Subject: FPV drone for film and survey crews

Hello,

We equip crews who film and survey from the air. They need a multirotor drone that the pilot flies by its own live forward camera (FPV), and that carries our gimbals and sensor trays. We expect to take 600 a year.

It must lift 5 kg. Our gear hangs under the belly on four M3 screws on a 75 mm square. It is up to 100 × 100 × 100 mm and must clear the ground. We need 25 minutes of hover without a load and 8 minutes with 5 kg.

The craft travels ready to fly, on a vehicle shelf that allows 700 × 600 mm with the propellers in any position, and 270 mm of height. One person carries it, so please stay under 6 kg with batteries and without our gear.

Crews fly in dry weather and land on rough ground. Allow for touchdowns at three times the loaded weight, sometimes on two feet first. A broken leg or propeller should be changed in the field within ten minutes. If one motor fails, the craft must come down under control. The pilot's picture must stay steady in hover, with and without a load.

The pilot's camera is the common 22 mm square type with M2 threads in its sides. It should tilt by hand from level to at least 25° up. Our chargers are for six-cell, 22.2 V lithium packs with XT90 plugs.

We can pay about €1,500 for each craft, without batteries. How and where you have it made is up to you.

Kind regards

The designer's answer:

## What 5 kg asks of the rotors

The mass budget is 4.7 kg with packs. Counted piece by piece it comes nearer 5.3 kg, so I size the flight for that: 5.3 × 9.81 = 52 N empty and 101 N with 5 kg.

If one motor fails, the other rotors must still push at every corner. That decides the rotor layout. The 700 × 600 × 270 mm envelope decides most of the rest.

| Choice | Taken | Alternative | Why it loses |
|---|---|---|---|
| Rotors | four coaxial pairs, 254 mm | four single rotors | one failure leaves a corner without lift |
| | | flat ring of eight | eight arms to make and wire instead of four, so the frame costs and weighs more |
| Arms | a front and a rear pair, swept 20° | a cross from the middle | with a body as wide, free length grows from 122 to about 145 mm; stiffness falls to about 60% |
| Packs | two, side by side on top | two, stacked | upright, 159.5 + 2 × 71 = 301.5 mm high; laid flat, about 269 mm with the strap's free end, which leaves no slack |
| | | one large pack | 148 A through one XT90 rated at 90 A |
| Frame | aluminium 6061-T6 | carbon-epoxy | as stiff and lighter, but dearer |
| | | glass-epoxy, about 20 GPa | arm resonance near 165 Hz, among the rotor speeds |

## Fitting discs and packs together

The packs are 96 mm wide together and stand at the height of the upper propellers. Motors 360 mm apart leave just under 6 mm between pack and blade tip. Fore and aft, 280 mm leaves 26 mm between discs. The discs cover 614 × 534 mm.

Because a shifted pack would meet a blade, four printed stops hold the packs' lower edges, besides two straps. The motors must also move out to 380 mm apart: that leaves just under 16 mm and spans 634 mm, but the arms, 11 mm longer, would then resonate near 210 Hz. The stronger motors asked for in the last table turn at 10,700 × √(216 / 131) / 60 = 229 Hz at full thrust, so the arms must be stiffened to stay above those motors' peak, with their weight at the tip.

Packs on top leave the belly free. The bottom plate is 124.5 mm above the floor, and the leg brackets are 110 mm apart, so the 100 mm load fits between them.

## Torque and current

I take direct-drive 950 rpm/V motors with three-blade 10 × 5 propellers, and assume that a lower propeller gives 70% of the upper one's thrust. These are estimates for a thrust stand to confirm:

| State | Thrust | Speed | Torque per motor | Pack current |
|---|---|---|---|---|
| Empty hover | 52 N | 6,700 rpm | 0.16 N m | 49 A |
| Hover with 5 kg | 101 N | 9,400 rpm | 0.32 N m | 148 A |
| Current limit, 10 s | 131 N | 10,700 rpm | 0.41 N m | 240 A |

The motor is rated at 0.35 N m and peaks at 0.6 N m. There is no reducer; each shaft runs in two 685 ball bearings.

Two 15 Ah packs, used to 80%, give 24 Ah / 49 A = 29 minutes empty and 24 / 148 = 9.7 minutes loaded.

An upper rotor gives 131 / (4 × 1.7) = 19 N at the current limit. At its own peak, 13,000 rpm, that becomes 19.3 × (13,000 / 10,700)² = 28 N. I design the frame for 38 N per motor, 76 N per arm.

## Arms stiffer than the rotors are fast

The arm is a 25 mm square tube with 1.2 mm walls, I = (25⁴ − 22.6⁴) / 12 = 10,800 mm⁴. From the body's edge to the motor axis is 122 mm:

- Stiffness: 3 × 69,000 × 10,800 / 122³ = 1,230 N/mm.
- Resonance with about 0.33 kg at the tip: √(1,230,000 / 0.33) / 2π = 307 Hz.
- Rotor speeds: 112 Hz in empty hover, 157 Hz loaded, 217 Hz at one motor's peak.

The plates give at the roots, so I expect nearer 240 Hz. A sine sweep must confirm it.

Strength follows easily. At the outer root screw, with its holes taken off, the tube sees 76 × 128 × 12.5 / 9,720 = 12.5 MPa against a yield of 276 MPa. Beside the holes it is about three times as much, 38 MPa, still well under the alloy's fatigue strength of about 97 MPa. If the clamped joint slips, two 3 mm screws bear on the wall with 76 × 150 / 25 / (2 × 3 × 1.2) = 63 MPa.

Four crossed M3 screws hold each tube end. Moulded spacers inside keep them from squeezing the walls. At the tip, two motor seats, two cheeks and a bulkhead form a box with room for the leads to turn into the tube.

## A body made of two plates

Deck and bottom plate are 3 mm thick and 25 mm apart, with the tubes clamped between them. They share one outline with wide ears over the arm roots. Pockets 2 mm deep take out weight where nothing is screwed or clamped. The load's four nuts are pressed in from inside, so that the load pulls their heads against the plate.

## Legs under turning propellers

The lower blades pass about 85 mm above the floor. The legs therefore drop straight from the body and splay only below 79 mm, where they can run under the discs.

Three times 101 N on two feet is 151 N each. At the hip, 20.5 mm wide and 3 mm thick, bending gives 151 × 89 / 210 = 64 MPa. Fore and aft a leg is only 3 mm thick, so a sliding landing bends it first. Two screws release it.

## Making 600 a year

The price aim decides for aluminium instead of carbon, for stock motors and electronics, and for printing wherever one or a few per craft would not repay a mould.

| Pieces | Material | Process | What it asks of the shape |
|---|---|---|---|
| Deck, bottom plate | 6061-T6, 3 mm | routed, anodised | relief holes in corners that take square tabs |
| Seats, cheeks, bulkheads | 6061-T6, 3 mm | routed, tumbled, anodised | flat, with tabs, hooks and screws to join them |
| Arm tubes | 6061-T6 | sawn, drilled | straight holes only |
| Leg brackets | 6061-T6 | sawn from angle, drilled | stock section |
| Standoffs | 6061-T6 | turned | threads at both ends |
| Legs | 7075-T6, 3 mm | laser cut | flat |
| Tube spacers | PA6-GF30 | moulded, 4,800 a year | 1° draft |
| Camera cradle, tail mount, plug holder, pod, pack stops | PA12 | nylon powder printing | no supports |
| Pack pads | EPDM | die cut | flat |
| Board shield | PC V0, 0.5 mm | die cut | flat |
| Power board | FR4 | etched | six heavy copper layers |

Motors, propellers, speed controllers, flight controller, video transmitter, receiver, satellite module, camera, antennas, packs, straps and fasteners are bought.

## Heavy leads near blades and metal

Each pack has its own XT90 plug and 125 A fuse. The flight controller limits the current to 90 A per speed controller, or 120 A for 10 s. A holder behind the packs ties both plugs and leads away from the rear propellers. The leads are sleeved and turn round the deck's edge without touching it. An insulating sheet lies under the power board. Six phase wires run inside each arm.

## Assembly and service

1. Fit nuts, leg brackets, standoffs, power board and speed controllers to the bottom plate.
2. Build each arm aside, set it in place, hold it with one screw from below and solder its wires while the pads lie open.
3. Add the upper boards, camera and tail mount; close the deck and tighten the root screws.
4. Fit pack stops, plug holder, legs, video antenna, packs and, last, propellers.

Legs and propellers come off from outside. An arm needs the deck off and six wires unsoldered.

## Check against the brief

| Target | Verdict |
|---|---|
| Lift 5 kg | to be tested in still air, at 0.32 of 0.35 N m; missed in gusts, with only 1.3 times the loaded weight in thrust, so it flies gently; about twice is usual, to hold against them. Motors, speed controllers, packs, plugs, fuses, leads and power board must be sized anew for a craft of 6 kg with its load: at least 2 × 11 × 9.81 = 216 N, or about 240 × (216 / 131)^1.5 = 510 A, at a cost in weight, price and hover time |
| Hover 25 and 8 min | to be tested; 29 and 9.7 min calculated with the present drives and packs, to be worked out again for the new ones. At 6 kg the empty craft would draw 49 × (6 / 5.3)^1.5 = 59 A and hover for 24 Ah / 59 A = 24 min, so a craft that heavy needs more than the present 30 Ah |
| 700 × 600 × 270 mm | met as drawn: 614 × 534 × 244 mm, with the strap's free end; 634 mm wide with the motors moved out; height to be checked again with the new packs |
| Under 6 kg | met as drawn: 4.7 kg budgeted, about 5.3 kg by the heavier count; open with the new drives and packs, for which that count leaves 0.7 kg. More of the present cells, 135 A and 1.35 kg a pack, would add 2.7 × (510 / 270 − 1) = 2.4 kg, so the new cells must give about twice the current for their weight |
| Load on 75 mm square, 100 mm cube | met; the screw heads under the plate call for spacers of 2 mm or more, so four more of the power board's 4 mm spacers must be packed with each craft, which the model doesn't count yet, and the load's screws must stand 4 + 3 + 1.5 = 8.5 mm out of it to fill the nuts; 124.5 mm to the floor, of which 20.5 mm stay free under the load |
| Landing after a motor failure | to be tested empty, where the remaining rotor needs 0.27 N m; missed with 5 kg, where it needs 0.54 N m, which it can give only briefly. The new motors and current limit must allow 0.54 × 11 / 10.3 = 0.58 N m, for a craft of 6 kg, during a whole descent |
| Steady picture | missed as drawn; the camera is clamped to the frame without a soft mount, and body and packs resonate near both hover speeds. Its cradle needs rubber mounts tuned well below 112 Hz, then a flight test |
| Touchdown at three times the weight | to be tested; 64 MPa in bending at the hip, but the legs also pry on their brackets and screws, and a slide on rough ground bends them across their 3 mm; both loads must be worked out first |
| Camera tilt to 25° | met: 0 to 30°, with the 22 mm camera held by M2 screws in its sides |
| 22.2 V packs, XT90 | met as drawn; 510 A is more than four XT90 pairs carry, at 120 A each for 10 s, so each of the two packs needs three |
| Leg or propeller in 10 min | to be tested; two screws or one nut |
| €1,500 | not costed; served by aluminium, stock drives and printed holders, but to be added up from quotes for 600 a year, with the new drives, before release |

Two more points stay open. The gap between packs and blades is narrow even with the motors moved out, so the blades' flex and the packs' shift in a hard landing must be worked out against it. And the open body twists at an estimated 133 and 174 Hz, and the packs pitch on their pads at about 120 Hz, all within the rotors' range. The controller's soft mounts and filters don't cure that: the body needs walls between deck and bottom plate, and the packs other pads, to bring these resonances clear of the rotor speeds.

Trade-offs that I accept: open motors, for dry weather only; and packs without a cut-off board, because a cut-off would stop the motors in the air.

The model below still has the present drives, packs, plugs with their holder, fuses, leads, power board, arms, motor spacing, open body, pack pads and rigid camera cradle. All of these hold up its release.

design.py (build123d, millimetres) builds the pieces and their assembly, and ends with product, the parts list, where each made piece names the folder of its shop programs. Its other words: bodies: what moves as one, the first standing still; joins: how the copies of a body hold; joints: a tree, each at 0 in the pose drawn; holds_by: the pair that keeps a setting, or hand, or load; stops: copies that meet at the end of a range; cables: drawn only; order: each copy with the way it comes from, and how far; show: about six seconds of the product at work; in_place: wound, tied or threaded where it sits; carries: the load of its use; yearly: how many are made in a year; spec: the ratings, loads, sizes and flows of such a product; drives: what moves each axis; tools: tool points with their payload; balances: it walks, flies, swims or balances. Part 1 of 3:

FILE: design.py
"""Coaxial eight-rotor FPV multirotor. The nose points to -y; heights are counted from the arms' middle plane."""
import math

from build123d import *


UP = (Align.CENTER, Align.CENTER, Align.MIN)
DOWN = (Align.CENTER, Align.CENTER, Align.MAX)
SIDES = (-1, 1)

# ---- Layout
MID = 140  # the arms' middle plane above the floor
MOTOR_X, MOTOR_Y = 180, 140
SWEEP = 20  # of each arm from the cross axis
CORNERS = {"front left": (-1, -1), "front right": (1, -1), "rear right": (1, 1), "rear left": (-1, 1)}
BLADE_ANGLES = (95.5, 93, 94.5, 93, 29.5, 36.5, 27, 24)  # upper and lower rotor of each corner, at rest

# ---- Frame stock and holes
FRAME_STOCK = "aluminium 6061-T6"
PLATE = 3
TUBE, TUBE_WALL, TUBE_R = 25, 1.2, 1.5
INNER = TUBE / 2  # inner face of every plate that lies on a tube
OUTER = INNER + PLATE
M3, M3_HOLE, M3_TAP_DRILL = 3, 3.2, 2.5
PRESS_NUT_HOLE = 4.2  # for an M3 self-clinching nut, pressed in after anodising
PRESS_NUT_D, PRESS_NUT_H, PRESS_NUT_SHANK = 6.3, 1.5, 0.9  # its body, and the length of its shank
DRAFT = 1  # of the moulded spacers
RELIEF = 2.2  # dog-bone in a routed corner that takes a square edge

# ---- Arm; stations run along it, outward from the motor's axis
TUBE_ROOT, TUBE_TIP = -156, -14
BOLT_END, BOLT_PITCH = 6, 22
BOLT_STAGGER = 4.5  # lets the upright and the cross screws pass each other
BOLT_STATIONS = [BOLT_END + k * BOLT_PITCH for k in range(2)]  # from either end of a tube
ROOT_UPRIGHT = [TUBE_ROOT + a for a in BOLT_STATIONS]
ROOT_CROSS = [a + BOLT_STAGGER for a in ROOT_UPRIGHT]
TIP_CROSS = [TUBE_TIP - a for a in BOLT_STATIONS]
TIP_UPRIGHT = [a - BOLT_STAGGER for a in TIP_CROSS]
ARM_SCREW_IN, ARM_SCREW_PILOT = 19, 2.1  # from the tube's root: a screw from below holds each arm while the deck is off
ROOT_TAB_AT, ROOT_TAB = -147, 8  # tabs of the root cheek locate the arm in bottom plate and deck
ROOT_CHEEK_END, CHEEK_CHAMFER = -117, 5
SEAT_START, SEAT_END = -54, 29.5
SEAT_EDGE = [(SEAT_START, 12), (-49, 18.5), (-36, 18.5), (-31, 17), (-20, 17), (-13, 21), (13, 21), (17, 19), (SEAT_END, 19)]
SEAT_OPENING = 8  # under the turning end of the shaft
LEAD_SLOT_AT, LEAD_SLOT = 16.8, (4.8, 9.6)
TIP_POSTS = [(21, -8), (21, 8)]
EAR_TOP, EAR_WIDTH, EAR_BULGE = 19, 3.8, 2.5  # the cheeks hook round the ends of both seats
VENT = 1.6
VENT_AT, VENT_LENGTH, VENT_SPACING = -3, 16, 4.6
CHEVRON_AT, CHEVRON_PITCH, CHEVRON_LENGTH, CHEVRON_Z, CHEVRON_ANGLE = 8.5, 4.6, 7, 4, 45
BULKHEAD_AT, TAB, TAB_PLAY = 26, 5, 0.15
SPACER_SPAN, SPACER_BOSS, SPACER_HOLE, SPACER_WEB, SPACER_STOP = TUBE - 2 * TUBE_WALL - 0.3, 6.6, 3.5, 1.6, 1.5  # keeps the screws from crushing a tube

# ---- Deck and bottom plate
WAIST = 50  # half width
ROOT_EAR_END, ROOT_EAR_HALF, ROOT_EAR_CHAMFER = -122, 21, 5
NECK = 44  # half width where the gussets of nose and tail leave the arm roots
NOSE_EDGE = [(5, -162.5), (8.5, -167.5), (8.5, -175.5), (12.5, -179.5), (20, -179.5), (25, -174.5), (25, -162), (23, -153), (25, -146), (21, -132), (21, -127)]
TAIL_EDGE = [(31, 127), (31, 146), (21, 156)]
EDGE_R, NECK_R, WAIST_R = 3, 12, 20
POST_X, NOSE_POST_Y = 16, -172
TAIL_POST_Y = 150
WAIST_POST_X, WAIST_POST_Y, CORNER_POST_Y = 42, 8, 62
PLAIN_POSTS = [*[(s * POST_X, NOSE_POST_Y) for s in SIDES], (0, -121), *[(s * WAIST_POST_X, WAIST_POST_Y) for s in SIDES]]
TAIL_POSTS = [(s * POST_X, TAIL_POST_Y) for s in SIDES]  # the plug holder is screwed on top of them
CORNER_POSTS = [(sx * WAIST_POST_X, sy * CORNER_POST_Y) for sx, sy in CORNERS.values()]  # a pack stop is screwed on top of each, and a leg bracket under it
BODY_POSTS = PLAIN_POSTS + TAIL_POSTS + CORNER_POSTS
POST_D, POST_THREAD, POST_CHAMFER = 6, 7, 0.3
TIE_SLOT, TIE_SLOT_YS = (9, 2.2), (-156, -160)
CABLE_TIE_SLOT, CABLE_TIE_W, CABLE_TIE_T = (3.5, 2.2), 2.5, 1
CAP_TIE_Y, CAP_TIE_HALF = 41, 12.4  # each capacitor is tied down with its controller's leads
LOAD_HOLES = 75  # four M3 press nuts on this square take the dampers of a gimbal or the spacers of a tray
DECK_WINDOWS = [(0, -30, 18, 44), (0, 24, 18, 44), (0, 82, 18, 52)]  # x, y, width, length
BOTTOM_WINDOWS = [*[(sx * 24, sy * 43, 10, 20) for sx, sy in CORNERS.values()], (0, -97, 18, 10), (0, 97, 18, 10)]  # air for the boards; none lies under the power board
WINDOW_R = 4
POCKET_DEPTH = 2  # pockets lighten both plates from below; every screw, standoff, bracket and arm keeps its full seat
DECK_POCKETS = [*[(s * 25, y, 26, 36) for s in SIDES for y in (-39, 0, 39)], *[(s * 14, y, 24, length) for s in SIDES for y, length in ((-86, 52), (130, 24))], (0, -139, 30, 26)]
BOTTOM_POCKETS = [*[(s * 19, 20, 34, 20) for s in SIDES], (0, -15, 50, 28), *[(0, s * 43, 16, 20) for s in SIDES], *[(s * 14, 130, 24, 24) for s in SIDES], (-5, -142, 22, 32)]

# ---- Legs
LEG_Y, LEG_T = 85, 3  # inner face from the middle; thickness
LEG_HIP, LEG_CROTCH, LEG_BAR_Z = 47, 26.5, -50
LEG_KNEE_OUT, LEG_KNEE_IN = -61, -70  # from here both edges fall at 45 degrees
LEG_SEAM, LEG_KNEE_R = 0.4, 10
FOOT_X, FOOT_H, FOOT_HOLE_X = 126, 10, 121
LEG_NOTCH, LEG_NOTCH_Z = (33.5, 44), -30  # clears the inner root screw
LEG_SCREW_XS, LEG_SCREW_Z, LEG_HOLE = (11, 36), -39.5, 3.4
BRACKET_L, BRACKET_W, BRACKET_H, BRACKET_T = 2 * LEG_HIP, 30, 30, 4
BRACKET_SCREW_XS, BRACKET_SCREW_IN = (9, 28), 9  # the row at the heel; the row at the toe goes into the corner standoffs
HEAD_ROOM = 6.5  # hole round the head of an M3 screw

# ---- Motor 3212; z from its mounting face
MOTOR_PCD = 19
MOTOR_FOOT_H, MOTOR_LOBE_R = 5.5, 3
MOTOR_TUBE_D, MOTOR_TUBE_TOP = 14, 22.5
SHAFT_D, SHAFT_TOP, SHAFT_THREAD = 5, 46, 11
BEARING_D, BEARING_W, BEARING_SPLIT = 11, 5, 6.9  # 685
BEARING_ZS = (2.5, MOTOR_TUBE_TOP - BEARING_W)
STATOR_D, STATOR_H, STATOR_Z, SLOTS, TOOTH_W = 32.5, 12, 9, 12, 2.4
AIR_GAP, POLES = 0.3, 14
BELL_D, BELL_WALL, BELL_Z, BELL_TOP = 38, 0.9, 7, 23
PROP_SEAT_Z, PROP_SEAT_D = 28, 14  # the seat is knurled and bites the hub; drawn smooth
LEAD_OUT_X, LEAD_OUT_Z = 9, 4.5
SHRINK_WALL, SHRINK_ARC = 0.3, 105  # the sleeve on the three leads reaches through the slot of the seat

# ---- Propeller 10 x 5, three blades; z from the middle of the hub
HUB_D, HUB_H, HUB_BORE, BLADES = 20, 8.5, 5.02, 3
HUB_POCKET_AT, HUB_POCKET_D, HUB_POCKET_DEPTH = 6.4, 3.6, 6.5  # one between each two blades
BLADE_EDGE, BLADE_CAMBER = 0.3, 0.035  # trailing edge; camber as a share of the chord
BLEND_END, BLEND_SLOPE = 22, 0.15  # inside this radius the trailing edge thickens toward the hub
BLADE = [  # radius, leading edge (y, z), trailing edge (y, z), thickness; the first rows flare into the hub
    (3, (8.8, 0.8), (-8, -1.2), 6.4),
    (6.5, (8.2, 1.6), (-7.2, -2), 6),
    (10, (7.9, 2.5), (-6.6, -2.8), 5),
    (15, (8.9, 3.9), (-6.8, -3.8), 3.8),
    (22, (11.4, 5.4), (-8.5, -5), 3.1),
    (32, (12.8, 6.1), (-10.6, -6.2), 2.7),
    (44, (12.8, 5.4), (-12, -6), 2.4),
    (60, (12.2, 3.7), (-11, -4.3), 2.1),
    (80, (10.6, 2), (-9, -3.1), 1.8),
    (100, (8.6, 0.8), (-7, -2.4), 1.5),
    (114, (6.8, 0.1), (-6, -2.2), 1.3),
    (122, (5, -0.4), (-5.5, -2.1), 1.1),
    (127, (1, -1.1), (-5, -2), 0.8),
]

# ---- Boards
STACK_Y, STACK_HOLES = 82, 30.5
BOARD_T, BOARD_HOLE = 1.6, 4
NUT_H = 2.4
GROMMET_D, GROMMET_H = 6.5, 6.6
GROMMET_ZS = [-INNER + NUT_H + k * GROMMET_H for k in range(2)]
ESC_Z, TOP_BOARD_Z = [z + (GROMMET_H - BOARD_T) / 2 for z in GROMMET_ZS]
ESC_W, ESC_L, ESC_TAB = 44, 42, 7
PHASE_PAD_X, PHASE_PAD_PITCH, PAD_T = 19.5, 4.2, 0.2
POWER_PAD_X, ESC_POWER_Y = 9, 24
ESC_SOCKET_X, SOCKET_H, SOCKET_L = -5, 3, 4.2  # JST SH sockets, 1 mm pitch
CAP_D, CAP_L, CAP_Y = 12.5, 20, 31
TOP_BOARD = 37
FC_CAMERA_X, FC_VIDEO_X, FC_RADIO_X, FC_SIDE_Y = 6.5, -2.8, -8.6, -6
VTX_COAX_X = -3
RADIO, RADIO_Y = (12, 12, 3), 130
POWER_BOARD, POWER_BOARD_T, POWER_BOARD_R, SLEEVE_H = (72, 56), 2, 3, 4
POWER_BOARD_HOLES = [(s * x, y) for s in SIDES for x, y in ((30, -22), (14, 4))]
POWER_PAD, POWER_PAD_HOLE, POWER_PAD_Y = (7.5, 12), 4, 19
PACK_PLUS_X, PACK_MINUS_X = 30, 19
SHIELD_MARGIN, SHIELD_T = 2, 0.5  # insulating sheet between the power board and the bottom plate

# ---- Camera; its pivot is the origin
CAMERA_Y, CAMERA_TILT, CAMERA_TILT_MAX = -162, 20, 30
CAMERA_W, CAMERA_L, CAMERA_CONE, LENS_D, LENS_FRONT = 22, 10, 6, 16, 19.5
LENS_THREAD, CAMERA_WASHER = 12, 0.3  # M12 x 0.5 lens mount
SLEEVE_D, SLEEVE_BORE, FIN_T, FIN_HALF = 9.6, 6.4, 3, 9
CRUSH_RIBS, CRUSH_RIB_W, CRUSH_GRIP = 6, 1.2, 0.08  # ribs in each sleeve grip its standoff
CRADLE_BACK = 15  # bridge behind the pivot

# ---- Side pod and service plug
POD_X, POD_Y, POD_SIZE, POD_FLOOR = 60.5, -131, (27, 22, 15.5), -21.5
POD_ARM = [(9, -121), (9, -151), (34, -151), (48, -142), (48, -125), (30, -121)]
POD_SCREWS = [(15, -134.5), (15, -144.5)]
POD_GUIDE, POD_WIRE_Z, POD_RAMP_H = (30.5, -144.5), -10, 4
GNSS, GNSS_H, GNSS_PATCH = 18, 7, 15
SERVICE_PLUG_AT, SERVICE_PLUG_DROOP, SERVICE_PLUG = (-55.5, -123, -7.5), 50, (17, 8, 9)

# ---- Tail mount
TAIL_WEB_Y, SMA_Z, SMA_D = 2, 4.5, 6.35  # SMA bulkhead socket, 1/4-36
SMA_FLATS, SMA_FLANGE = 8, 2
DIPOLE_Y, DIPOLE_Z, DIPOLE_SPAN, DIPOLE_BARREL = 12, -7.5, 80, 5
DIPOLE_BARREL_L, DIPOLE_ROD, CLIP_WALL, CLIP_MOUTH = 16, 3.2, 1.5, 4.4
CLIP_SLIT = 8  # parts the jaws from the barrel's axis to the web, so that they spring
ANTENNA_RISE, ANTENNA_STEM = 40, 32

# ---- Packs, straps and plugs
PACK_W, PACK_H, PACK_L, PACK_R, PACK_END_R, PACK_Y = 48, 71, 255, 11, 6, -4.5
WRAP, PACK_WINDOW = 0.4, (30, 45)
CELL_D, CELL_L, CELL_PITCH, NICKEL = 21.2, 70.2, 22, 0.8  # 21700 cells, 6S3P
CELLS_L = 3 * CELL_L + 4 * NICKEL
PACK_LEAD_ZS, BALANCE_Z = {1: 18.5, -1: 11.5}, -6  # where the plus, the minus and the balance lead leave
PAD_SIZE = (20, 170, 4)  # lifts the packs clear of every screw head on the deck
STOP_IN, STOP_OUT, STOP_L, STOP_H, STOP_FLOOR = 7.8, 9.5, 12, 14, 1.5  # pack stop, from its screw
STOP_PLAY, STOP_PEG_AT = 0.3, 6
PACK_Z = OUTER + PAD_SIZE[2] + PACK_H / 2
STRAP_W, STRAP_T, STRAP_YS = 20, 1.5, (-30, 45)
STRAP_SLOT_X, STRAP_SLOT = 43, (3, 24)
TAIL_LIFT, TAIL_FREE = 25, 27  # the strap's free end
BUCKLE_Z, BUCKLE_WIRE, BUCKLE_L, BUCKLE_LEAN = 32, 1.5, 16, 42
BUCKLE_X = PACK_W + STRAP_T + BUCKLE_WIRE / 2 + 0.5
XT90_W, XT90_T, XT90_PITCH, XT90_SHEATH, XT90_BODY, XT90_NOSE, XT90_ANGLED = 21, 10.5, 11, 9, 5, 10.5, 18
PLUG_Y, PLUG_SEATS = 146, [(1, 22, 60), (-1, -36, 81.5)]  # the side that a pack's leads cross to, and x and z of the face where its plugs meet

# ---- Wires
PHASE_D, POWER_D, SIGNAL_D, LEAD_D = 2.8, 5.5, 0.8, 1.3  # 16, 10, 30 and 26 AWG
SLEEVED_D = 6.2  # a power lead in its glass-silicone sleeve
PHASE_PITCH, PHASE_BEND, POWER_BEND = 2.9, 8.5, 17
PHASE_RUN, PHASE_LANES = 6.3, [(4.9, 1.3), (7.1, -1.3), (9.2, 1.3)]  # a motor's three wires lie in one corner of the tube: its height, and each wire across and up

# ---- Plug holder; it stands on the tail of the deck, behind the packs
HOLDER_T, HOLDER_HALF, HOLDER_FOOT = 3, 28, 14
HOLDER_Y = PLUG_Y + XT90_W / 2  # front of its wall, just behind the deck's edge
HOLDER_Z = INNER - 2  # lower edge of the wall, which keeps the leads off the deck
SHELF_FROM, SHELF_W, SHELF_T = 0.5, 10, 2.5
LEAD_X, LEAD_TIE_SLOT_IN = 24, 4  # each pair of leads is tied on the rim of a rib
RIB_T, RIB_TOP = 5, 50
LEAD_RUN_Z = HOLDER_Z - SLEEVED_D / 2  # the upper lead, under the deck
LEAD_DROP_Y, LEAD_TIE_Z = HOLDER_Y + HOLDER_T / 2 + POWER_BEND, LEAD_RUN_Z + POWER_BEND  # the same lead, where it comes down


def beside_arm(along, across):
    """Plan position of a point of the rear right arm; across is positive toward the tail."""
    c, s = math.cos(math.radians(SWEEP)), math.sin(math.radians(SWEEP))
    return MOTOR_X + along * c - across * s, MOTOR_Y + along * s + across * c


def arm_edge_at(x, across):
    """Where a line along the rear right arm reaches x."""
    x0, y0 = beside_arm(0, across)
    return x, y0 + (x - x0) * math.tan(math.radians(SWEEP))


def square(side):
    return [(sx * side / 2, sy * side / 2) for sx, sy in CORNERS.values()]


ROOT_SCREWS = [(sx * x, sy * y) for sx, sy in CORNERS.values() for x, y in (beside_arm(a, 0) for a in ROOT_UPRIGHT)]
ARM_SCREWS = [(sx * x, sy * y) for sx, sy in CORNERS.values() for x, y in [beside_arm(TUBE_ROOT + ARM_SCREW_IN, 0)]]
STACK_SCREWS = [(x, s * STACK_Y + y) for s in SIDES for x, y in square(STACK_HOLES)]
BRACKET_XS = [s * x for s in SIDES for x in BRACKET_SCREW_XS]
BRACKET_SCREWS = [(x, s * (LEG_Y - BRACKET_SCREW_IN)) for s in SIDES for x in BRACKET_XS]
BRACKET_HOLES = [  # x, from the heel, diameter
    *[(x, BRACKET_SCREW_IN, LEG_HOLE) for x in BRACKET_XS], *[(s * WAIST_POST_X, LEG_Y - CORNER_POST_Y, LEG_HOLE) for s in SIDES],
    *[(s * STACK_HOLES / 2, LEG_Y - STACK_Y + STACK_HOLES / 2, HEAD_ROOM) for s in SIDES]]
LEG_XS = [s * x for s in SIDES for x in LEG_SCREW_XS]
MOTOR_HOLES = square(MOTOR_PCD / math.sqrt(2))


# ======== Frame

def body_outline():
    """The outline that deck and bottom plate share."""
    shoulder = ROOT_EAR_END - ROOT_EAR_CHAMFER
    ear = [arm_edge_at(WAIST, -ROOT_EAR_HALF), beside_arm(shoulder, -ROOT_EAR_HALF), beside_arm(ROOT_EAR_END, ROOT_EAR_CHAMFER - ROOT_EAR_HALF),
           beside_arm(ROOT_EAR_END, ROOT_EAR_HALF - ROOT_EAR_CHAMFER), beside_arm(shoulder, ROOT_EAR_HALF), arm_edge_at(NECK, ROOT_EAR_HALF)]
    right = [*NOSE_EDGE, *[(x, -y) for x, y in reversed(ear)], *ear, *TAIL_EDGE]
    with BuildSketch() as outline:
        Polygon(*right, *[(-x, y) for x, y in reversed(right)], align=None)
        fillet([v for v in outline.vertices() if round(abs(v.X), 2) not in (WAIST, NECK)], EDGE_R)
        for x, radius in ((WAIST, WAIST_R), (NECK, NECK_R)):  # the arms' bending load passes these corners
            fillet([v for v in outline.vertices() if round(abs(v.X), 2) == x], radius)
        with Locations(*BODY_POSTS):
            Circle(M3_HOLE / 2, mode=Mode.SUBTRACT)
        x, y = beside_arm(ROOT_TAB_AT, INNER + PLATE / 2)
        length, width = ROOT_TAB + 2 * TAB_PLAY, PLATE + 2 * TAB_PLAY
        with Locations(*[Location((sx * x, sy * y), sx * sy * SWEEP) for sx, sy in CORNERS.values()]):  # mortises for the root cheeks
            Rectangle(length, width, mode=Mode.SUBTRACT)
            with GridLocations(length - 1.4, width - 1.4, 2, 2):
                Circle(RELIEF / 2, mode=Mode.SUBTRACT)
    return outline.sketch


def pockets(layout):
    """Each is given by x, y, width and length."""
    with BuildSketch() as plan:
        for x, y, width, length in layout:
            with Locations((x, y)):
                RectangleRounded(width, length, WINDOW_R)
    return plan.sketch


def make_deck():
    with BuildPart() as deck:
        with BuildSketch():
            add(body_outline())
            with Locations(*ROOT_SCREWS, *[(x - math.copysign(STOP_PEG_AT, x), y) for x, y in CORNER_POSTS]):
                Circle(M3_HOLE / 2, mode=Mode.SUBTRACT)
            with Locations(*[(s * (STRAP_SLOT_X + STRAP_SLOT[0] / 2), y) for s in SIDES for y in STRAP_YS]):
                SlotOverall(STRAP_SLOT[1], STRAP_SLOT[0], rotation=90, mode=Mode.SUBTRACT)
            with Locations(*[(s * POST_X, y) for s in SIDES for y in TIE_SLOT_YS]):
                SlotOverall(*TIE_SLOT, mode=Mode.SUBTRACT)
            for x, y, width, length in DECK_WINDOWS:
                with Locations((x, y)):
                    RectangleRounded(width, length, WINDOW_R, mode=Mode.SUBTRACT)
        extrude(amount=PLATE)
        extrude(pockets(DECK_POCKETS), amount=POCKET_DEPTH, mode=Mode.SUBTRACT)
    return deck.part


def make_bottom_plate():
    with BuildPart() as plate:
        with BuildSketch():
            add(body_outline())
            with Locations(*ROOT_SCREWS, *BRACKET_SCREWS, *POD_SCREWS, *square(LOAD_HOLES)):
                Circle(PRESS_NUT_HOLE / 2, mode=Mode.SUBTRACT)
            with Locations(*STACK_SCREWS, *POWER_BOARD_HOLES, *ARM_SCREWS):
                Circle(M3_HOLE / 2, mode=Mode.SUBTRACT)
            with Locations(*[(sx * CAP_TIE_HALF, sy * CAP_TIE_Y) for sx, sy in CORNERS.values()]):
                SlotOverall(*CABLE_TIE_SLOT, rotation=90, mode=Mode.SUBTRACT)
            for x, y, width, length in BOTTOM_WINDOWS:
                with Locations((x, y)):
                    RectangleRounded(width, length, WINDOW_R, mode=Mode.SUBTRACT)
        extrude(amount=PLATE)
        extrude(pockets(BOTTOM_POCKETS), amount=POCKET_DEPTH, mode=Mode.SUBTRACT)
    return plate.part


def make_arm_tube():
    with BuildPart() as tube:
        with BuildSketch(Plane.YZ.offset(TUBE_ROOT)):
            RectangleRounded(TUBE, TUBE, TUBE_R)
            Rectangle(TUBE - 2 * TUBE_WALL, TUBE - 2 * TUBE_WALL, mode=Mode.SUBTRACT)
        extrude(amount=TUBE_TIP - TUBE_ROOT)
        with Locations(*[(a, 0) for a in ROOT_UPRIGHT + TIP_UPRIGHT]):
            Cylinder(M3_HOLE / 2, TUBE, mode=Mode.SUBTRACT)
        with Locations(*[(a, 0) for a in ROOT_CROSS + TIP_CROSS]):
            Cylinder(M3_HOLE / 2, TUBE, rotation=(90, 0, 0), mode=Mode.SUBTRACT)
        with Locations((TUBE_ROOT + ARM_SCREW_IN, 0)):
            Cylinder(M3_HOLE / 2, INNER, align=DOWN, mode=Mode.SUBTRACT)
    return tube.part


def spacer_pin(hole=SPACER_HOLE):
    """Half of a screw's way through the spacer, from its middle up, with draft."""
    half = SPACER_SPAN / 2
    with BuildPart() as pin:
        Cone(hole / 2, hole / 2 + half * math.tan(math.radians(DRAFT)), half, align=UP)
    return pin.part


def make_tube_spacer():
    """A web with a boss for each of the four screws of a tube's end, and one that the arm screw cuts into; its ears stop on that end, at x = 0"""
    half, taper = SPACER_SPAN / 2, SPACER_SPAN / 2 * math.tan(math.radians(DRAFT))
    with BuildPart() as upright:
        with BuildSketch(Plane.XZ):
            Polygon((0, -half), (SPACER_BOSS / 2 - taper - 0.4, -half), (SPACER_BOSS / 2 - taper, 0.4 - half), (SPACER_BOSS / 2, 0),
                    (SPACER_BOSS / 2 - taper, half - 0.4), (SPACER_BOSS / 2 - taper - 0.4, half), (0, half), align=None)
        revolve(axis=Axis.Z)
    pin, pilot = spacer_pin(), spacer_pin(ARM_SCREW_PILOT)
    with BuildPart() as spacer:
        with BuildSketch():
            with Locations((-SPACER_STOP / 2, 0)):
                Rectangle(SPACER_STOP, TUBE - 0.6)
            Rectangle(BOLT_STATIONS[-1] + BOLT_STAGGER, SPACER_SPAN - 4, align=(Align.MIN, Align.CENTER))
        extrude(amount=SPACER_WEB / 2, both=True)
        with Locations(*[(a, 0) for a in BOLT_STATIONS]):
            add(upright.part)
            with Locations((BOLT_STAGGER, 0)):
                add(upright.part, rotation=(90, 0, 0))
        with Locations((ARM_SCREW_IN, 0)):
            add(upright.part)
        for turn in (0, 180):
            with Locations((ARM_SCREW_IN, 0)):
                add(pilot, rotation=(turn, 0, 0), mode=Mode.SUBTRACT)
            with Locations(*[(a, 0) for a in BOLT_STATIONS]):
                add(pin, rotation=(turn, 0, 0), mode=Mode.SUBTRACT)
                with Locations((BOLT_STAGGER, 0)):
                    add(pin, rotation=(turn + 90, 0, 0), mode=Mode.SUBTRACT)
    return spacer.part


def motor_seat(bolt_hole):
    with BuildPart() as seat:
        with BuildSketch() as plan:
            Polygon(*[(a, -n) for a, n in SEAT_EDGE], *reversed(SEAT_EDGE), align=None)
            fillet(plan.vertices(), EDGE_R)
            Circle(SEAT_OPENING / 2, mode=Mode.SUBTRACT)
            with Locations(*MOTOR_HOLES, *TIP_POSTS):
                Circle(M3_HOLE / 2, mode=Mode.SUBTRACT)
            with Locations(*[(a, 0) for a in TIP_UPRIGHT]):
                Circle(bolt_hole / 2, mode=Mode.SUBTRACT)
            with Locations((LEAD_SLOT_AT, 0)):
                RectangleRounded(*LEAD_SLOT, 1.2, mode=Mode.SUBTRACT)
        extrude(amount=PLATE)
    return seat.part


def make_upper_seat():
    return motor_seat(M3_HOLE)


def make_lower_seat():
    return motor_seat(PRESS_NUT_HOLE)


def tip_cheek(bolt_hole):
    hook, end = SEAT_END + TAB_PLAY, SEAT_END + EAR_WIDTH
    edge = [(end, EAR_TOP), (hook, EAR_TOP), (hook, INNER), (SEAT_START + CHEEK_CHAMFER, INNER), (SEAT_START, INNER - CHEEK_CHAMFER)]
    with BuildPart() as cheek:
        with BuildSketch() as side:
            with BuildLine():
                Polyline(*edge, *[(a, -z) for a, z in reversed(edge)])
                ThreePointArc((end, -EAR_TOP), (end + EAR_BULGE, 0), (end, EAR_TOP))
            make_face()
            fillet([v for v in side.vertices() if v.X < 0], EDGE_R)
            fillet([v for v in side.vertices() if abs(v.Y) > OUTER], 1.5)
            with Locations(*[(hook - 0.7, s * (INNER + 0.7)) for s in SIDES]):
                Circle(RELIEF / 2, mode=Mode.SUBTRACT)
            with Locations(*[(a, 0) for a in TIP_CROSS]):
                Circle(bolt_hole / 2, mode=Mode.SUBTRACT)
            with Locations(*[(VENT_AT, s * VENT_SPACING / 2) for s in SIDES]):
                SlotOverall(VENT_LENGTH, VENT, mode=Mode.SUBTRACT)
            for s in SIDES:
                with Locations(*[(CHEVRON_AT + k * CHEVRON_PITCH, s * CHEVRON_Z) for k in range(3)]):
                    SlotOverall(CHEVRON_LENGTH, VENT, rotation=-s * CHEVRON_ANGLE, mode=Mode.SUBTRACT)
            with Locations((BULKHEAD_AT, 0)):  # mortise; its round corners lie beyond the tab
                RectangleRounded(PLATE + 2 * TAB_PLAY, TAB + 1, VENT / 2, mode=Mode.SUBTRACT)
        extrude(amount=PLATE)
    return cheek.part


def make_tip_cheek():
    return tip_cheek(M3_HOLE)


def make_tip_nut_cheek():
    return tip_cheek(PRESS_NUT_HOLE)


def make_tip_bulkhead():
    with BuildPart() as bulkhead:
        with BuildSketch() as face:
            Rectangle(TUBE, TUBE)
            Rectangle(2 * OUTER, TAB)
            fillet([v for v in face.vertices() if abs(v.X) > INNER + 1 or abs(v.Y) > TAB], 0.5)
            with Locations(*[(sx * (INNER + 0.7), sy * (TAB / 2 + 0.7)) for sx, sy in CORNERS.values()]):
                Circle(RELIEF / 2, mode=Mode.SUBTRACT)
            RectangleRounded(14, 14, WINDOW_R, mode=Mode.SUBTRACT)  # air for the leads
        extrude(amount=PLATE)
    return bulkhead.part


def root_cheek(bolt_hole, tabs):
    edge = [(TUBE_ROOT, INNER), (ROOT_CHEEK_END - CHEEK_CHAMFER, INNER), (ROOT_CHEEK_END, INNER - CHEEK_CHAMFER)]
    with BuildPart() as cheek:
        with BuildSketch() as side:
            Polygon(*[(a, -z) for a, z in edge], *reversed(edge), align=None)
            fillet(side.vertices(), 1.5)
            if tabs:
                with Locations((ROOT_TAB_AT, 0)):
                    RectangleRounded(ROOT_TAB, 2 * (OUTER - TAB_PLAY), 0.8)
                    with GridLocations(ROOT_TAB + 1.4, TUBE + 1.4, 2, 2):
                        Circle(RELIEF / 2, mode=Mode.SUBTRACT)
            with Locations(*[(a, 0) for a in ROOT_CROSS]):
                Circle(bolt_hole / 2, mode=Mode.SUBTRACT)
        extrude(amount=PLATE)
    return cheek.part


def make_root_cheek():
    return root_cheek(M3_HOLE, tabs=True)


def make_root_nut_cheek():
    return root_cheek(PRESS_NUT_HOLE, tabs=False)


def make_standoff():
    with BuildPart() as post:
        Cylinder(POST_D / 2, TUBE, align=UP)
        chamfer(post.edges().filter_by(GeomType.CIRCLE), POST_CHAMFER)
        Cylinder(M3_TAP_DRILL / 2, TUBE, align=UP, mode=Mode.SUBTRACT)
        with Locations((0, 0, 0), (0, 0, TUBE - POST_THREAD)):
            Cylinder(M3 / 2, POST_THREAD, align=UP, mode=Mode.SUBTRACT)
    return post.part


def make_leg():
    foot = -MID + FOOT_H
    with BuildPart() as leg:
        with BuildSketch() as side:
            Polygon((LEG_SEAM / 2, -OUTER), (LEG_SEAM / 2, LEG_BAR_Z), (LEG_CROTCH, LEG_BAR_Z), (LEG_CROTCH, LEG_KNEE_IN), (LEG_CROTCH + LEG_KNEE_IN + MID, -MID),
                    (FOOT_X, -MID), (FOOT_X, foot), (LEG_HIP + LEG_KNEE_OUT - foot, foot), (LEG_HIP, LEG_KNEE_OUT), (LEG_HIP, -OUTER), (LEG_NOTCH[1], -OUTER),
                    (LEG_NOTCH[1], LEG_NOTCH_Z), (LEG_NOTCH[0], LEG_NOTCH_Z), (LEG_NOTCH[0], -OUTER), align=None)
            fillet([v for v in side.vertices() if v.Y < LEG_NOTCH_Z - 1 and v.Y != LEG_KNEE_OUT], 1.5)
            fillet([v for v in side.vertices() if v.Y == LEG_KNEE_OUT], LEG_KNEE_R)  # a landing bends the leg most here
            fillet([v for v in side.vertices() if v.Y > LEG_NOTCH_Z + 1], 0.8)
            with Locations((LEG_NOTCH[0] + 0.7, LEG_NOTCH_Z + 0.7), (LEG_NOTCH[1] - 0.7, LEG_NOTCH_Z + 0.7)):
                Circle(RELIEF / 2, mode=Mode.SUBTRACT)
            with Locations(*[(x, LEG_SCREW_Z) for x in LEG_SCREW_XS], (FOOT_HOLE_X, foot - FOOT_H / 2)):
                Circle(LEG_HOLE / 2, mode=Mode.SUBTRACT)
        extrude(amount=LEG_T)
    return leg.part


def make_leg_bracket():
    """Angle with its heel on the x axis: one flange, along z, lies under the bottom plate, the other, along y, behind the legs"""
    with BuildPart() as bracket:
        with BuildSketch(Plane.YZ):
            Polygon((0, 0), (BRACKET_H, 0), (BRACKET_H, BRACKET_T), (BRACKET_T, BRACKET_T), (BRACKET_T, BRACKET_W), (0, BRACKET_W), align=None)
        extrude(amount=BRACKET_L / 2, both=True)
        with Locations(*[(x, -LEG_SCREW_Z - OUTER) for x in LEG_XS]):
            Cylinder(LEG_HOLE / 2, BRACKET_T, align=UP, mode=Mode.SUBTRACT)
        for x, z, d in BRACKET_HOLES:
            with Locations((x, 0, z)):
                Cylinder(d / 2, 2 * BRACKET_T, rotation=(90, 0, 0), mode=Mode.SUBTRACT)
    return bracket.part


def make_pack_pad():
    with BuildPart() as pad:
        with BuildSketch():
            RectangleRounded(*PAD_SIZE[:2], WINDOW_R)
        extrude(amount=PAD_SIZE[2])
    return pad.part


def make_board_shield():
    """Lies under the power board's lead ends; the board's spacers stand in its holes"""
    with BuildPart() as shield:
        with BuildSketch():
            RectangleRounded(*[size + 2 * SHIELD_MARGIN for size in POWER_BOARD], POWER_BOARD_R)
            with Locations(*POWER_BOARD_HOLES):
                Circle(HEAD_ROOM / 2, mode=Mode.SUBTRACT)
        extrude(amount=SHIELD_T)
    return shield.part


# ======== Propellers (bought)

def blade_point(row, hand, t, side):
    """On the back (side 1) or the face (-1) of one blade section, at the share t of its chord from the nose. hand 1 turns anticlockwise, seen from above."""
    radius, (y0, z0), (y1, z1), thick = row
    edge = BLADE_EDGE + BLEND_SLOPE * max(BLEND_END - radius, 0)
    half = 1.3 * (thick - edge / 3) * math.sqrt(t) * max(1 - t, 0) + edge / 2 * t
    rise = 4 * BLADE_CAMBER * math.hypot(y1 - y0, z1 - z0) * t * (1 - t)
    return Vector(hand * (y0 + t * (y1 - y0)), z0 + t * (z1 - z0) + rise + side * half)


def blade(hand):
    with BuildPart() as part:
        for row in BLADE:
            back, face = ([blade_point(row, hand, t, s) for t in (0.04, 0.12, 0.3, 0.52, 0.76, 1)] for s in (1, -1))
            nose = [blade_point(row, hand, t, s) for t, s in ((0.01, 1), (0, 0), (0.01, -1))]
            tail = (back[-1] + face[-1]) / 2 - Vector(hand * (back[-1] - face[-1]).length / 3, 0)
            with BuildSketch(Plane.YZ.offset(row[0])):
                with BuildLine():
                    Spline(*reversed(back))
                    Spline(back[0], *nose, face[0])
                    Spline(*face)
                    Spline(face[-1], tail, back[-1])
                make_face()
        loft()
    return part.part


def propeller(hand):
    one = blade(hand)
    with BuildPart() as prop:
        Cylinder(HUB_D / 2, HUB_H, rotation=(0, 0, 180 / BLADES))
        with PolarLocations(0, BLADES):
            add(one)
        with Locations((0, 0, -HUB_H / 2)), PolarLocations(HUB_POCKET_AT, BLADES, 180 / BLADES):
            Cylinder(HUB_POCKET_D / 2, HUB_POCKET_DEPTH, align=UP, mode=Mode.SUBTRACT)
        Cylinder(HUB_BORE / 2, HUB_H, mode=Mode.SUBTRACT)  # for a 5 mm motor shaft
    return prop.part


def make_propeller_ccw():
    return propeller(1)


def make_propeller_cw():
    return propeller(-1)


# ======== Printed holders

def sleeve_bores(y):
    """Bores with a lead-in and crush ribs, for a pair of standoffs."""
    with BuildPart() as bore:
        with BuildSketch():
            Circle(SLEEVE_BORE / 2)
            with PolarLocations(SLEEVE_BORE / 2, CRUSH_RIBS):
                Rectangle(CRUSH_RIB_W, CRUSH_RIB_W, mode=Mode.SUBTRACT)
            Circle((POST_D - CRUSH_GRIP) / 2)
        extrude(amount=INNER, both=True)
        with Locations((0, 0, -INNER)):
            Cone(SLEEVE_BORE / 2 + 0.5, POST_D / 2 - 0.5, 2, align=UP)
    with BuildPart() as bores:
        with Locations(*[(s * POST_X, y) for s in SIDES]):
            add(bore.part)
    return bores.part


def make_camera_cradle():
    post_y, fin_x = NOSE_POST_Y - CAMERA_Y, (CAMERA_W + FIN_T) / 2
    back, tilt = CAMERA_L / 2, math.radians(CAMERA_TILT_MAX)
    knee = -back * math.tan(tilt / 2)
    bores = sleeve_bores(post_y)
    with BuildPart() as cradle:
        with Locations(*[(s * POST_X, post_y) for s in SIDES]):
            Cylinder(SLEEVE_D / 2, TUBE)
        with BuildSketch() as plan:
            with Locations((0, (post_y + 2 + CRADLE_BACK) / 2)):
                Rectangle(2 * fin_x + FIN_T, CRADLE_BACK - post_y - 2)
            with Locations((0, CRADLE_BACK - FIN_T)):
                Rectangle(CAMERA_W, 2 * CRADLE_BACK, align=(Align.CENTER, Align.MAX), mode=Mode.SUBTRACT)
            fillet([v for v in plan.vertices() if v.Y > 0], 1.5)
        extrude(amount=FIN_HALF, both=True)
        for s in SIDES:  # the camera's back meets one flank when level and the other at full tilt
            with BuildSketch(Plane.YZ.offset(s * CAMERA_W / 2)):
                Polygon((back, -FIN_HALF), (CRADLE_BACK - 1, -FIN_HALF), (CRADLE_BACK - 1, FIN_HALF), (back + (FIN_HALF - knee) * math.tan(tilt), FIN_HALF), (back, knee), align=None)
            extrude(amount=-s * FIN_T)
        add(bores, mode=Mode.SUBTRACT)
        Cylinder(2.4 / 2, 2 * POST_X, rotation=(0, 90, 0), mode=Mode.SUBTRACT)  # M2 pivot screws
        with BuildSketch(Plane.XZ.offset(-CRADLE_BACK)):  # way for the camera's lead
            RectangleRounded(14, 12, 3)
        extrude(amount=FIN_T, mode=Mode.SUBTRACT)
    return cradle.part


def make_tail_mount():
    """Holds both antennas; the origin lies between the tail standoffs"""
    bores = sleeve_bores(0)
    with BuildPart() as mount:
        with Locations(*[(s * POST_X, 0) for s in SIDES]):
            Cylinder(SLEEVE_D / 2, TUBE)
        with Locations((0, TAIL_WEB_Y)):
            Box(2 * POST_X, FIN_T, TUBE - 1)
        with BuildSketch(Plane.YZ):  # clip for the dipole, open to the rear
            with Locations(((TAIL_WEB_Y + DIPOLE_Y) / 2, DIPOLE_Z)):
                Rectangle(DIPOLE_Y - TAIL_WEB_Y, DIPOLE_BARREL + 2 * CLIP_WALL)
            with Locations((DIPOLE_Y, DIPOLE_Z)):
                Circle(DIPOLE_BARREL / 2 + CLIP_WALL)
                SlotOverall(2 * CLIP_SLIT, DIPOLE_ROD + 0.4, mode=Mode.SUBTRACT)
        extrude(amount=DIPOLE_BARREL_L / 2 + 2, both=True)
        with BuildSketch(Plane.YZ):  # the barrel snaps in between two cheeks
            with Locations((DIPOLE_Y, DIPOLE_Z)):
                Circle(DIPOLE_BARREL / 2)
                jaw = [(0, CLIP_MOUTH / 2), (DIPOLE_BARREL / 3, CLIP_MOUTH / 2), (DIPOLE_BARREL, CLIP_MOUTH / 2 + 1.5)]
                Polygon(*[(y, -z) for y, z in jaw], *reversed(jaw), align=None)
        extrude(amount=DIPOLE_BARREL_L / 2 + 0.2, both=True, mode=Mode.SUBTRACT)
        with BuildSketch(Plane.XZ.offset(FIN_T / 2 - TAIL_WEB_Y)):  # a hexagon keeps the SMA socket from turning
            with Locations((0, SMA_Z)):
                RectangleRounded(SMA_FLATS + 7, SMA_FLATS + 5, 2)
                RegularPolygon(SMA_FLATS / 2 + 0.15, 6, major_radius=False, mode=Mode.SUBTRACT)
        extrude(amount=SMA_FLANGE)
        add(bores, mode=Mode.SUBTRACT)
        with Locations((0, TAIL_WEB_Y, SMA_Z)):
            Cylinder(6.6 / 2, FIN_T, rotation=(90, 0, 0), mode=Mode.SUBTRACT)  # SMA bulkhead
        with Locations((0, DIPOLE_Y / 2, DIPOLE_Z)):
            Cylinder(2, DIPOLE_Y, rotation=(90, 0, 0), mode=Mode.SUBTRACT)  # the dipole's lead and its plug go through here first
    return mount.part


def make_pack_stop():
    """Cups the outer bottom edge of a pack and keeps it out of the propellers; the origin is its screw, on the deck, and x points outward"""
    side, floor = PACK_W - WAIST_POST_X + STOP_PLAY, PAD_SIZE[2] - STOP_PLAY
    with BuildPart() as stop:
        with BuildSketch(Plane.XZ) as profile:
            Polygon((-STOP_IN, 0), (STOP_OUT, 0), (STOP_OUT, STOP_H), (-STOP_IN, STOP_H), align=None)
            with Locations((side, floor)):
                RectangleRounded(PACK_W, PACK_H, PACK_R, align=(Align.MAX, Align.MIN), mode=Mode.SUBTRACT)
            fillet(profile.vertices().group_by(Axis.Y)[-1], 1.2)
        extrude(amount=STOP_L / 2, both=True)
        with Locations((-STOP_PEG_AT, 0)):
            Cone(M3_HOLE / 2 - 0.4, M3_HOLE / 2 - 0.1, PLATE - 0.5, align=DOWN)
        Cylinder(LEG_HOLE / 2, STOP_H, align=UP, mode=Mode.SUBTRACT)
        with Locations((0, 0, STOP_FLOOR)):
            Cylinder(HEAD_ROOM / 2, STOP_H, align=UP, mode=Mode.SUBTRACT)
    return stop.part


def make_plug_holder():
    """A wall with a shelf for each of the craft's plugs; two ribs lead their wires down behind it and round the deck's edge"""
    back, rim = HOLDER_Y + HOLDER_T, LEAD_DROP_Y - SLEEVED_D / 2
    (_, x0, z0), (_, x1, z1) = PLUG_SEATS
    reach, top = SHELF_FROM + SHELF_W, XT90_T / 2
    with BuildPart() as holder:
        with BuildSketch(Plane.XZ.offset(-HOLDER_Y)) as wall:
            Polygon((-HOLDER_HALF, HOLDER_Z), (HOLDER_HALF, HOLDER_Z), (HOLDER_HALF, z0 - 2 * XT90_T), (x0 + reach, z0 - XT90_T - 2), (x0 + reach, z0 + top), (0, z0 + top),
                    (x1, z1 + top), (x1 - reach, z1 + top), (x1 - reach, z1 - XT90_T - 2), (-HOLDER_HALF, z1 - 4 * XT90_T), align=None)
            fillet(wall.vertices(), 2)
            with Locations((0, (OUTER + RIB_TOP) / 2 + 5)):
                RectangleRounded(HOLDER_HALF, HOLDER_HALF, WINDOW_R, mode=Mode.SUBTRACT)
            with Locations(*[(x + s * (SHELF_FROM + SHELF_W / 2), z - top - SHELF_T - CABLE_TIE_SLOT[1] / 2) for s, x, z in PLUG_SEATS]):
                Rectangle(*CABLE_TIE_SLOT, mode=Mode.SUBTRACT)
        extrude(amount=-HOLDER_T)
        chamfer([e for e in holder.edges().filter_by(Axis.X).group_by(Axis.Z)[0]], 0.6)
        with Locations(*[(x + s * (SHELF_FROM + SHELF_W / 2), PLUG_Y, z - top) for s, x, z in PLUG_SEATS]):
            Box(SHELF_W, XT90_W, SHELF_T, align=DOWN)
        with BuildSketch(Plane.XY.offset(OUTER)) as foot:
            with Locations((0, HOLDER_Y)):
                Rectangle(2 * LEAD_X + RIB_T, HOLDER_FOOT, align=(Align.CENTER, Align.MAX))
            fillet(foot.vertices().group_by(Axis.Y)[0], 1)
            with Locations(*TAIL_POSTS):
                Circle(LEG_HOLE / 2, mode=Mode.SUBTRACT)
        extrude(amount=PLATE)
        for s in SIDES:
            with BuildSketch(Plane.YZ.offset(s * LEAD_X)) as rib:
                Polygon((back - HOLDER_T / 2 - 0.1, HOLDER_Z), (rim, HOLDER_Z), (rim, LEAD_TIE_Z + 6), (back, RIB_TOP), (back - HOLDER_T / 2 - 0.1, RIB_TOP), align=None)
                fillet(rib.vertices().group_by(Axis.Y)[0].sort_by(Axis.X)[-1], POWER_BEND - SLEEVED_D / 2)
                with Locations((rim - LEAD_TIE_SLOT_IN - CABLE_TIE_SLOT[1] / 2, LEAD_TIE_Z)):
                    Rectangle(*reversed(CABLE_TIE_SLOT), mode=Mode.SUBTRACT)
                Polygon((HOLDER_Y - HOLDER_FOOT + 1, OUTER + PLATE), (HOLDER_Y, OUTER + PLATE), (HOLDER_Y, RIB_TOP - 10), align=None)  # gusset on the foot
            extrude(amount=RIB_T / 2, both=True)
    return holder.part

def make_side_pod():
    top = POD_FLOOR + POD_SIZE[2]
    with BuildPart() as pod:
        with Locations((POD_X, POD_Y, POD_FLOOR)):
            Box(*POD_SIZE, align=UP)
        fillet(pod.edges(), 1.2)
        with BuildSketch(Plane.XY.offset(POD_FLOOR)) as arm:
            Polygon(*POD_ARM, align=None)
            fillet([v for v in arm.vertices() if v.X < POD_X - POD_SIZE[0] / 2], 2)
        extrude(amount=-OUTER - POD_FLOOR)
        with BuildSketch(Plane.XZ.offset(-POD_Y - 3)):  # gusset
            Polygon((POD_GUIDE[0], -OUTER), (POD_X - POD_SIZE[0] / 2, -OUTER), (POD_X - POD_SIZE[0] / 2, top - 2), align=None)
        extrude(amount=3)
        with BuildSketch(Plane.XZ.offset(-POD_ARM[3][1])):  # ramp that the wires lie on
            Polygon((POD_ARM[2][0], -OUTER), (POD_ARM[3][0], -OUTER), (POD_ARM[3][0], POD_RAMP_H - OUTER), align=None)
        extrude(amount=-POD_SIZE[1] / 2)
        with Locations((*POD_GUIDE, -OUTER)):  # wire guide
            Box(5, 10, 5.5, align=UP)
            Box(5, 7, 4, align=UP, mode=Mode.SUBTRACT)
        with Locations((POD_X, POD_Y, top)):
            Box(GNSS + 0.6, GNSS + 0.6, GNSS_H - 1, align=DOWN, mode=Mode.SUBTRACT)
        with Locations((POD_X, POD_Y, POD_FLOOR)):  # hollow under the module
            Box(POD_SIZE[0] - 4, POD_SIZE[1] - 4, POD_SIZE[2] - GNSS_H - 1, align=UP, mode=Mode.SUBTRACT)
        with Locations((POD_X - GNSS / 2 - 2, POD_Y - 5, top)):  # wire notch
            Box(6, 7, 5.5, align=DOWN, mode=Mode.SUBTRACT)
        with Locations(*[(x, y, POD_FLOOR) for x, y in POD_SCREWS]):
            Cylinder(3.4 / 2, -OUTER - POD_FLOOR, align=UP, mode=Mode.SUBTRACT)
            Cylinder(6.5 / 2, -OUTER - POD_FLOOR - PLATE, align=UP, mode=Mode.SUBTRACT)
    return pod.part


def make_power_board():
    """Joins both packs, each through its fuse, and feeds both speed controllers"""
    with BuildPart() as board:
        with BuildSketch():
            RectangleRounded(*POWER_BOARD, POWER_BOARD_R)
            with Locations(*POWER_BOARD_HOLES):
                Circle(M3_HOLE / 2, mode=Mode.SUBTRACT)
        extrude(amount=POWER_BOARD_T)
    return board.part


# ======== Motor (bought)

def ring(outside, inside, height, z=0):
    with BuildPart() as part:
        with BuildSketch(Plane.XY.offset(z)):
            Circle(outside / 2)
            Circle(inside / 2, mode=Mode.SUBTRACT)
        extrude(amount=height)
    return part.part


def make_motor_base():
    with BuildPart() as base:
        with BuildSketch():
            for angle in (45, -45):
                SlotCenterToCenter(MOTOR_PCD, 2 * MOTOR_LOBE_R, rotation=angle)
            with Locations(*MOTOR_HOLES):
                Circle(M3 / 2, mode=Mode.SUBTRACT)
        extrude(amount=MOTOR_FOOT_H)
        Cylinder(MOTOR_TUBE_D / 2, MOTOR_TUBE_TOP, align=UP)
        Cylinder(BEARING_D / 2 - 0.8, MOTOR_TUBE_TOP, align=UP, mode=Mode.SUBTRACT)  # shoulder between the bearings
        Cylinder(BEARING_D / 2, BEARING_ZS[0] + BEARING_W, align=UP, mode=Mode.SUBTRACT)
        with Locations((0, 0, BEARING_ZS[1])):
            Cylinder(BEARING_D / 2, BEARING_W, align=UP, mode=Mode.SUBTRACT)
    return base.part


def make_motor_stator():
    with BuildPart() as stator:
        with BuildSketch(Plane.XY.offset(STATOR_Z)):
            Circle(STATOR_D / 2)
            Circle(STATOR_D / 2 - 1, mode=Mode.SUBTRACT)
            with PolarLocations(STATOR_D / 2, SLOTS, 180 / SLOTS):  # slot openings between the pole shoes
                Rectangle(4, 1.6, mode=Mode.SUBTRACT)
            with PolarLocations(STATOR_D / 4, SLOTS):
                Rectangle(STATOR_D / 2 - 1, TOOTH_W)
            Circle(MOTOR_TUBE_D / 2 + 1.4)
            Circle(MOTOR_TUBE_D / 2, mode=Mode.SUBTRACT)
        extrude(amount=STATOR_H)
    return stator.part


def make_motor_windings():
    with BuildPart() as coil:
        for radius, width in ((8.8, 4.2), (14.6, 7)):
            with BuildSketch(Plane.YZ.offset(radius)):
                with Locations((0, STATOR_Z + STATOR_H / 2)):
                    RectangleRounded(width, STATOR_H + 3.2, 1.9)
        loft()
        with Locations((0, 0, STATOR_Z)):
            Box(STATOR_D, TOOTH_W, STATOR_H, align=UP, mode=Mode.SUBTRACT)
    links = ring(20.4, 16.8, 1.2, STATOR_Z - 2.4)
    with BuildPart() as windings:
        with PolarLocations(0, SLOTS):
            add(coil.part)
        add(links)
        with Locations((LEAD_OUT_X - 0.9, 0, LEAD_OUT_Z + 0.6)):  # the three phases come out here
            Box(1.8, 2 * PHASE_PITCH, 3.6)
    return windings.part


def make_motor_lead_sleeve():
    """Shrunk on the three leads where they leave the windings, and bent with them"""
    with BuildPart() as sleeve:
        with BuildSketch(Plane.YZ.offset(LEAD_OUT_X)), Locations((0, LEAD_OUT_Z)):
            SlotCenterToCenter(2 * PHASE_PITCH, PHASE_D + 2 * SHRINK_WALL)
            SlotCenterToCenter(2 * PHASE_PITCH, PHASE_D, mode=Mode.SUBTRACT)
        revolve(axis=Axis((LEAD_OUT_X, 0, LEAD_OUT_Z - PHASE_BEND), (0, 1, 0)), revolution_arc=SHRINK_ARC)
    return sleeve.part


def make_motor_ring():
    return ring(BELL_D, BELL_D - 2 * BELL_WALL, BELL_TOP - BELL_Z, BELL_Z)


def make_motor_magnets():
    outside, inside = BELL_D - 2 * BELL_WALL, STATOR_D + 2 * AIR_GAP
    with BuildPart() as magnets:
        add(ring(outside, inside, STATOR_H, STATOR_Z))
        with Locations((0, 0, STATOR_Z)), PolarLocations(outside / 2, POLES):
            Box(6, 1.6, STATOR_H, align=UP, mode=Mode.SUBTRACT)
        add(ring(outside, outside - 1, 0.6, STATOR_Z + STATOR_H))  # spacing comb
    return magnets.part


def make_motor_cap():
    rim, hub = BELL_D / 2, PROP_SEAT_D / 2
    with BuildPart() as cap:
        with BuildSketch(Plane.XZ):
            Polygon((SHAFT_D / 2, MOTOR_TUBE_TOP), (BEARING_SPLIT / 2 - 0.1, MOTOR_TUBE_TOP), (BEARING_SPLIT / 2 - 0.1, BELL_TOP + 0.5), (hub, BELL_TOP + 1.5), (rim - 2.5, BELL_TOP + 1),
                    (rim - 2, BELL_TOP), (rim, BELL_TOP), (rim, BELL_TOP + 0.8), (rim - 1.6, BELL_TOP + 2.6), (hub, PROP_SEAT_Z - 1.5), (hub, PROP_SEAT_Z), (SHAFT_D / 2, PROP_SEAT_Z), align=None)
        revolve(axis=Axis.Z)
        with BuildSketch(Plane.XY.offset(BELL_TOP)) as windows:  # between six spokes
            Circle(rim - 3)
            Circle(hub + 1, mode=Mode.SUBTRACT)
            with PolarLocations(0, 3, angular_range=180):
                Rectangle(BELL_D, 2.6, mode=Mode.SUBTRACT)
            fillet(windows.vertices(), 1.2)
        extrude(amount=PROP_SEAT_Z - BELL_TOP, mode=Mode.SUBTRACT)
    return cap.part


def make_motor_shaft():
    with BuildPart() as shaft:
        with Locations((0, 0, BEARING_ZS[0])):
            Cylinder(SHAFT_D / 2, SHAFT_TOP - BEARING_ZS[0], align=UP)
            chamfer(shaft.edges().group_by(Axis.Z)[-1], 0.5)
            Cylinder(M3 / 2, 6, align=UP, mode=Mode.SUBTRACT)
    return shaft.part


def make_motor_shaft_screw():
    with BuildPart() as screw:
        with Locations((0, 0, BEARING_ZS[0])):
            Cylinder(BEARING_SPLIT / 2 - 0.1, 2, align=DOWN)
            Cylinder(M3 / 2, 5, align=UP)
        with BuildSketch(Plane.XY.offset(BEARING_ZS[0] - 2)):
            RegularPolygon(1, 6, major_radius=False)
        extrude(amount=1.3, mode=Mode.SUBTRACT)
    return screw.part


def make_bearing_outer_ring():
    return ring(BEARING_D, BEARING_SPLIT + 0.2, BEARING_W)


def make_bearing_inner_ring():
    return ring(BEARING_SPLIT, SHAFT_D, BEARING_W)


# ======== Electronics (bought)

def components(parts, z, align=UP):
    """Chips and sockets on one face of a board: x, y, width, length, height."""
    with BuildPart() as chips:
        for x, y, *size in parts:
            with Locations((x, y, z)):
                Box(*size, align=align)
    return chips.part


def stack_board(width, length):
    with BuildPart() as board:
        with BuildSketch():
            RectangleRounded(width, length, 3)
            with Locations(*square(STACK_HOLES)):
                Circle(BOARD_HOLE / 2, mode=Mode.SUBTRACT)
        extrude(amount=BOARD_T)
    return board.part


def make_speed_controller():
    """Four bridges of six transistors on top, their four processors and drivers underneath"""
    transistors = [(x, (k - 2.5) * 4.2, 5.6, 3.6, 1) for x in (-12.6, -4.2, 4.2, 12.6) for k in range(6) if abs(x) < 10 or abs(k - 2.5) < 2]
    transistors += [(x, y, 3.4, 3.6, 1) for x in (-9.6, 9.6) for y in (-10.5, 10.5)]
    pads = [(s * PHASE_PAD_X, (k - 2.5) * PHASE_PAD_PITCH, 4.6, 3.2, PAD_T) for s in SIDES for k in range(6)]
    pads += [(s * POWER_PAD_X, ESC_POWER_Y, 8, 7, PAD_T) for s in SIDES]
    socket = (ESC_SOCKET_X, SOCKET_L / 2 - ESC_L / 2, 10, SOCKET_L, SOCKET_H)
    top = components([*transistors, *pads, socket, (0, 16.5, 6.4, 3.2, 0.9)], BOARD_T)
    under = components([*[(x, y, 5, 5, 1) for x, y in square(16)], *[(x, y, 4, 4, 1) for x in (-16, 16) for y in (-6, 6)]], 0, DOWN)
    with BuildPart() as esc:
        add(stack_board(ESC_W, ESC_L))
        with Locations((0, ESC_L / 2 + ESC_TAB / 2)):
            Box(2 * POWER_PAD_X + 10, ESC_TAB, BOARD_T, align=UP)
        add([top, under])
    return esc.part


def make_controller_capacitor():
    """In the coordinates of its speed controller"""
    axis_z = -INNER + CAP_D / 2 - ESC_Z
    with BuildPart() as cap:
        with BuildSketch(Plane.XZ.offset(-CAP_Y)):
            with Locations((0, axis_z)):
                Circle(CAP_D / 2)
        extrude(amount=-CAP_L)
        fillet(cap.edges().filter_by(GeomType.CIRCLE), 0.8)
        with BuildSketch(Plane.XY.offset(BOARD_T + PAD_T)):
            for s in SIDES:
                with Locations((s * 4, (CAP_Y + ESC_POWER_Y) / 2 + 1)):
                    Rectangle(CAP_Y - ESC_POWER_Y + 1, 0.8, rotation=90 + s * 25)
        extrude(amount=0.8)
    return cap.part


def make_flight_controller():
    """Processor, gyroscope, barometer, video overlay, two regulators, USB and seven sockets"""
    edge = (TOP_BOARD - SOCKET_L) / 2
    chips = [(0, 0, 10, 10, 1.4), (0, -9, 3, 2.5, 0.9), (6, -9, 2, 2, 0.8), (0, 9.5, 9.7, 4.4, 1.1), (10, 3, 4, 4, 2), (14.5, 6, 4, 4, 2), (-8, -8, 3.2, 2.5, 0.8)]
    sockets = [(ESC_SOCKET_X, -edge, 10, SOCKET_L, SOCKET_H), (FC_CAMERA_X, -edge, 5, SOCKET_L, SOCKET_H), (-ESC_SOCKET_X, edge, 10, SOCKET_L, SOCKET_H),
               (FC_VIDEO_X, edge, 5.2, SOCKET_L, SOCKET_H), (FC_RADIO_X, edge, 5.6, SOCKET_L, SOCKET_H), *[(s * edge, FC_SIDE_Y, SOCKET_L, 7, SOCKET_H) for s in SIDES]]
    top = components(chips + sockets, BOARD_T)
    with BuildPart() as fc:
        add([stack_board(TOP_BOARD, TOP_BOARD), top])
        with BuildSketch(Plane.YZ.offset(-TOP_BOARD / 2)):  # USB-C; an angled plug reaches it through the open waist
            with Locations((5, BOARD_T + 1.5)):
                SlotOverall(8.9, 3.2)
        extrude(amount=7.3)
    return fc.part


def make_video_transmitter():
    """Board with a finned shield, a signal socket in front and a coaxial socket behind"""
    edge = (TOP_BOARD - SOCKET_L) / 2
    fins = [((k - 3) * 3.4, 0, 1.2, 24, 4.2) for k in range(7)]
    top = components([(0, 0, 22, 24, 2.2), *fins, (FC_VIDEO_X, -edge, 5.2, SOCKET_L, SOCKET_H), (VTX_COAX_X, edge, 3.6, SOCKET_L, SOCKET_H)], BOARD_T)
    with BuildPart() as vtx:
        add([stack_board(TOP_BOARD, TOP_BOARD), top])
    return vtx.part


def make_radio_receiver():
    with BuildPart() as receiver:  # in shrink sleeve
        Box(*RADIO, align=UP)
        fillet(receiver.edges().filter_by(Axis.Y), 0.8)
    return receiver.part


def make_satellite_module():
    with BuildPart() as module:
        Box(GNSS, GNSS, GNSS_H - 3, align=UP)
        with BuildSketch():  # ceramic patch antenna
            RectangleRounded(GNSS_PATCH, GNSS_PATCH, 1)
        extrude(amount=GNSS_H)
        with Locations((0, 2, GNSS_H)):  # its soldered feed pin
            Cone(1.2, 0.6, 0.5, align=UP)
    return module.part
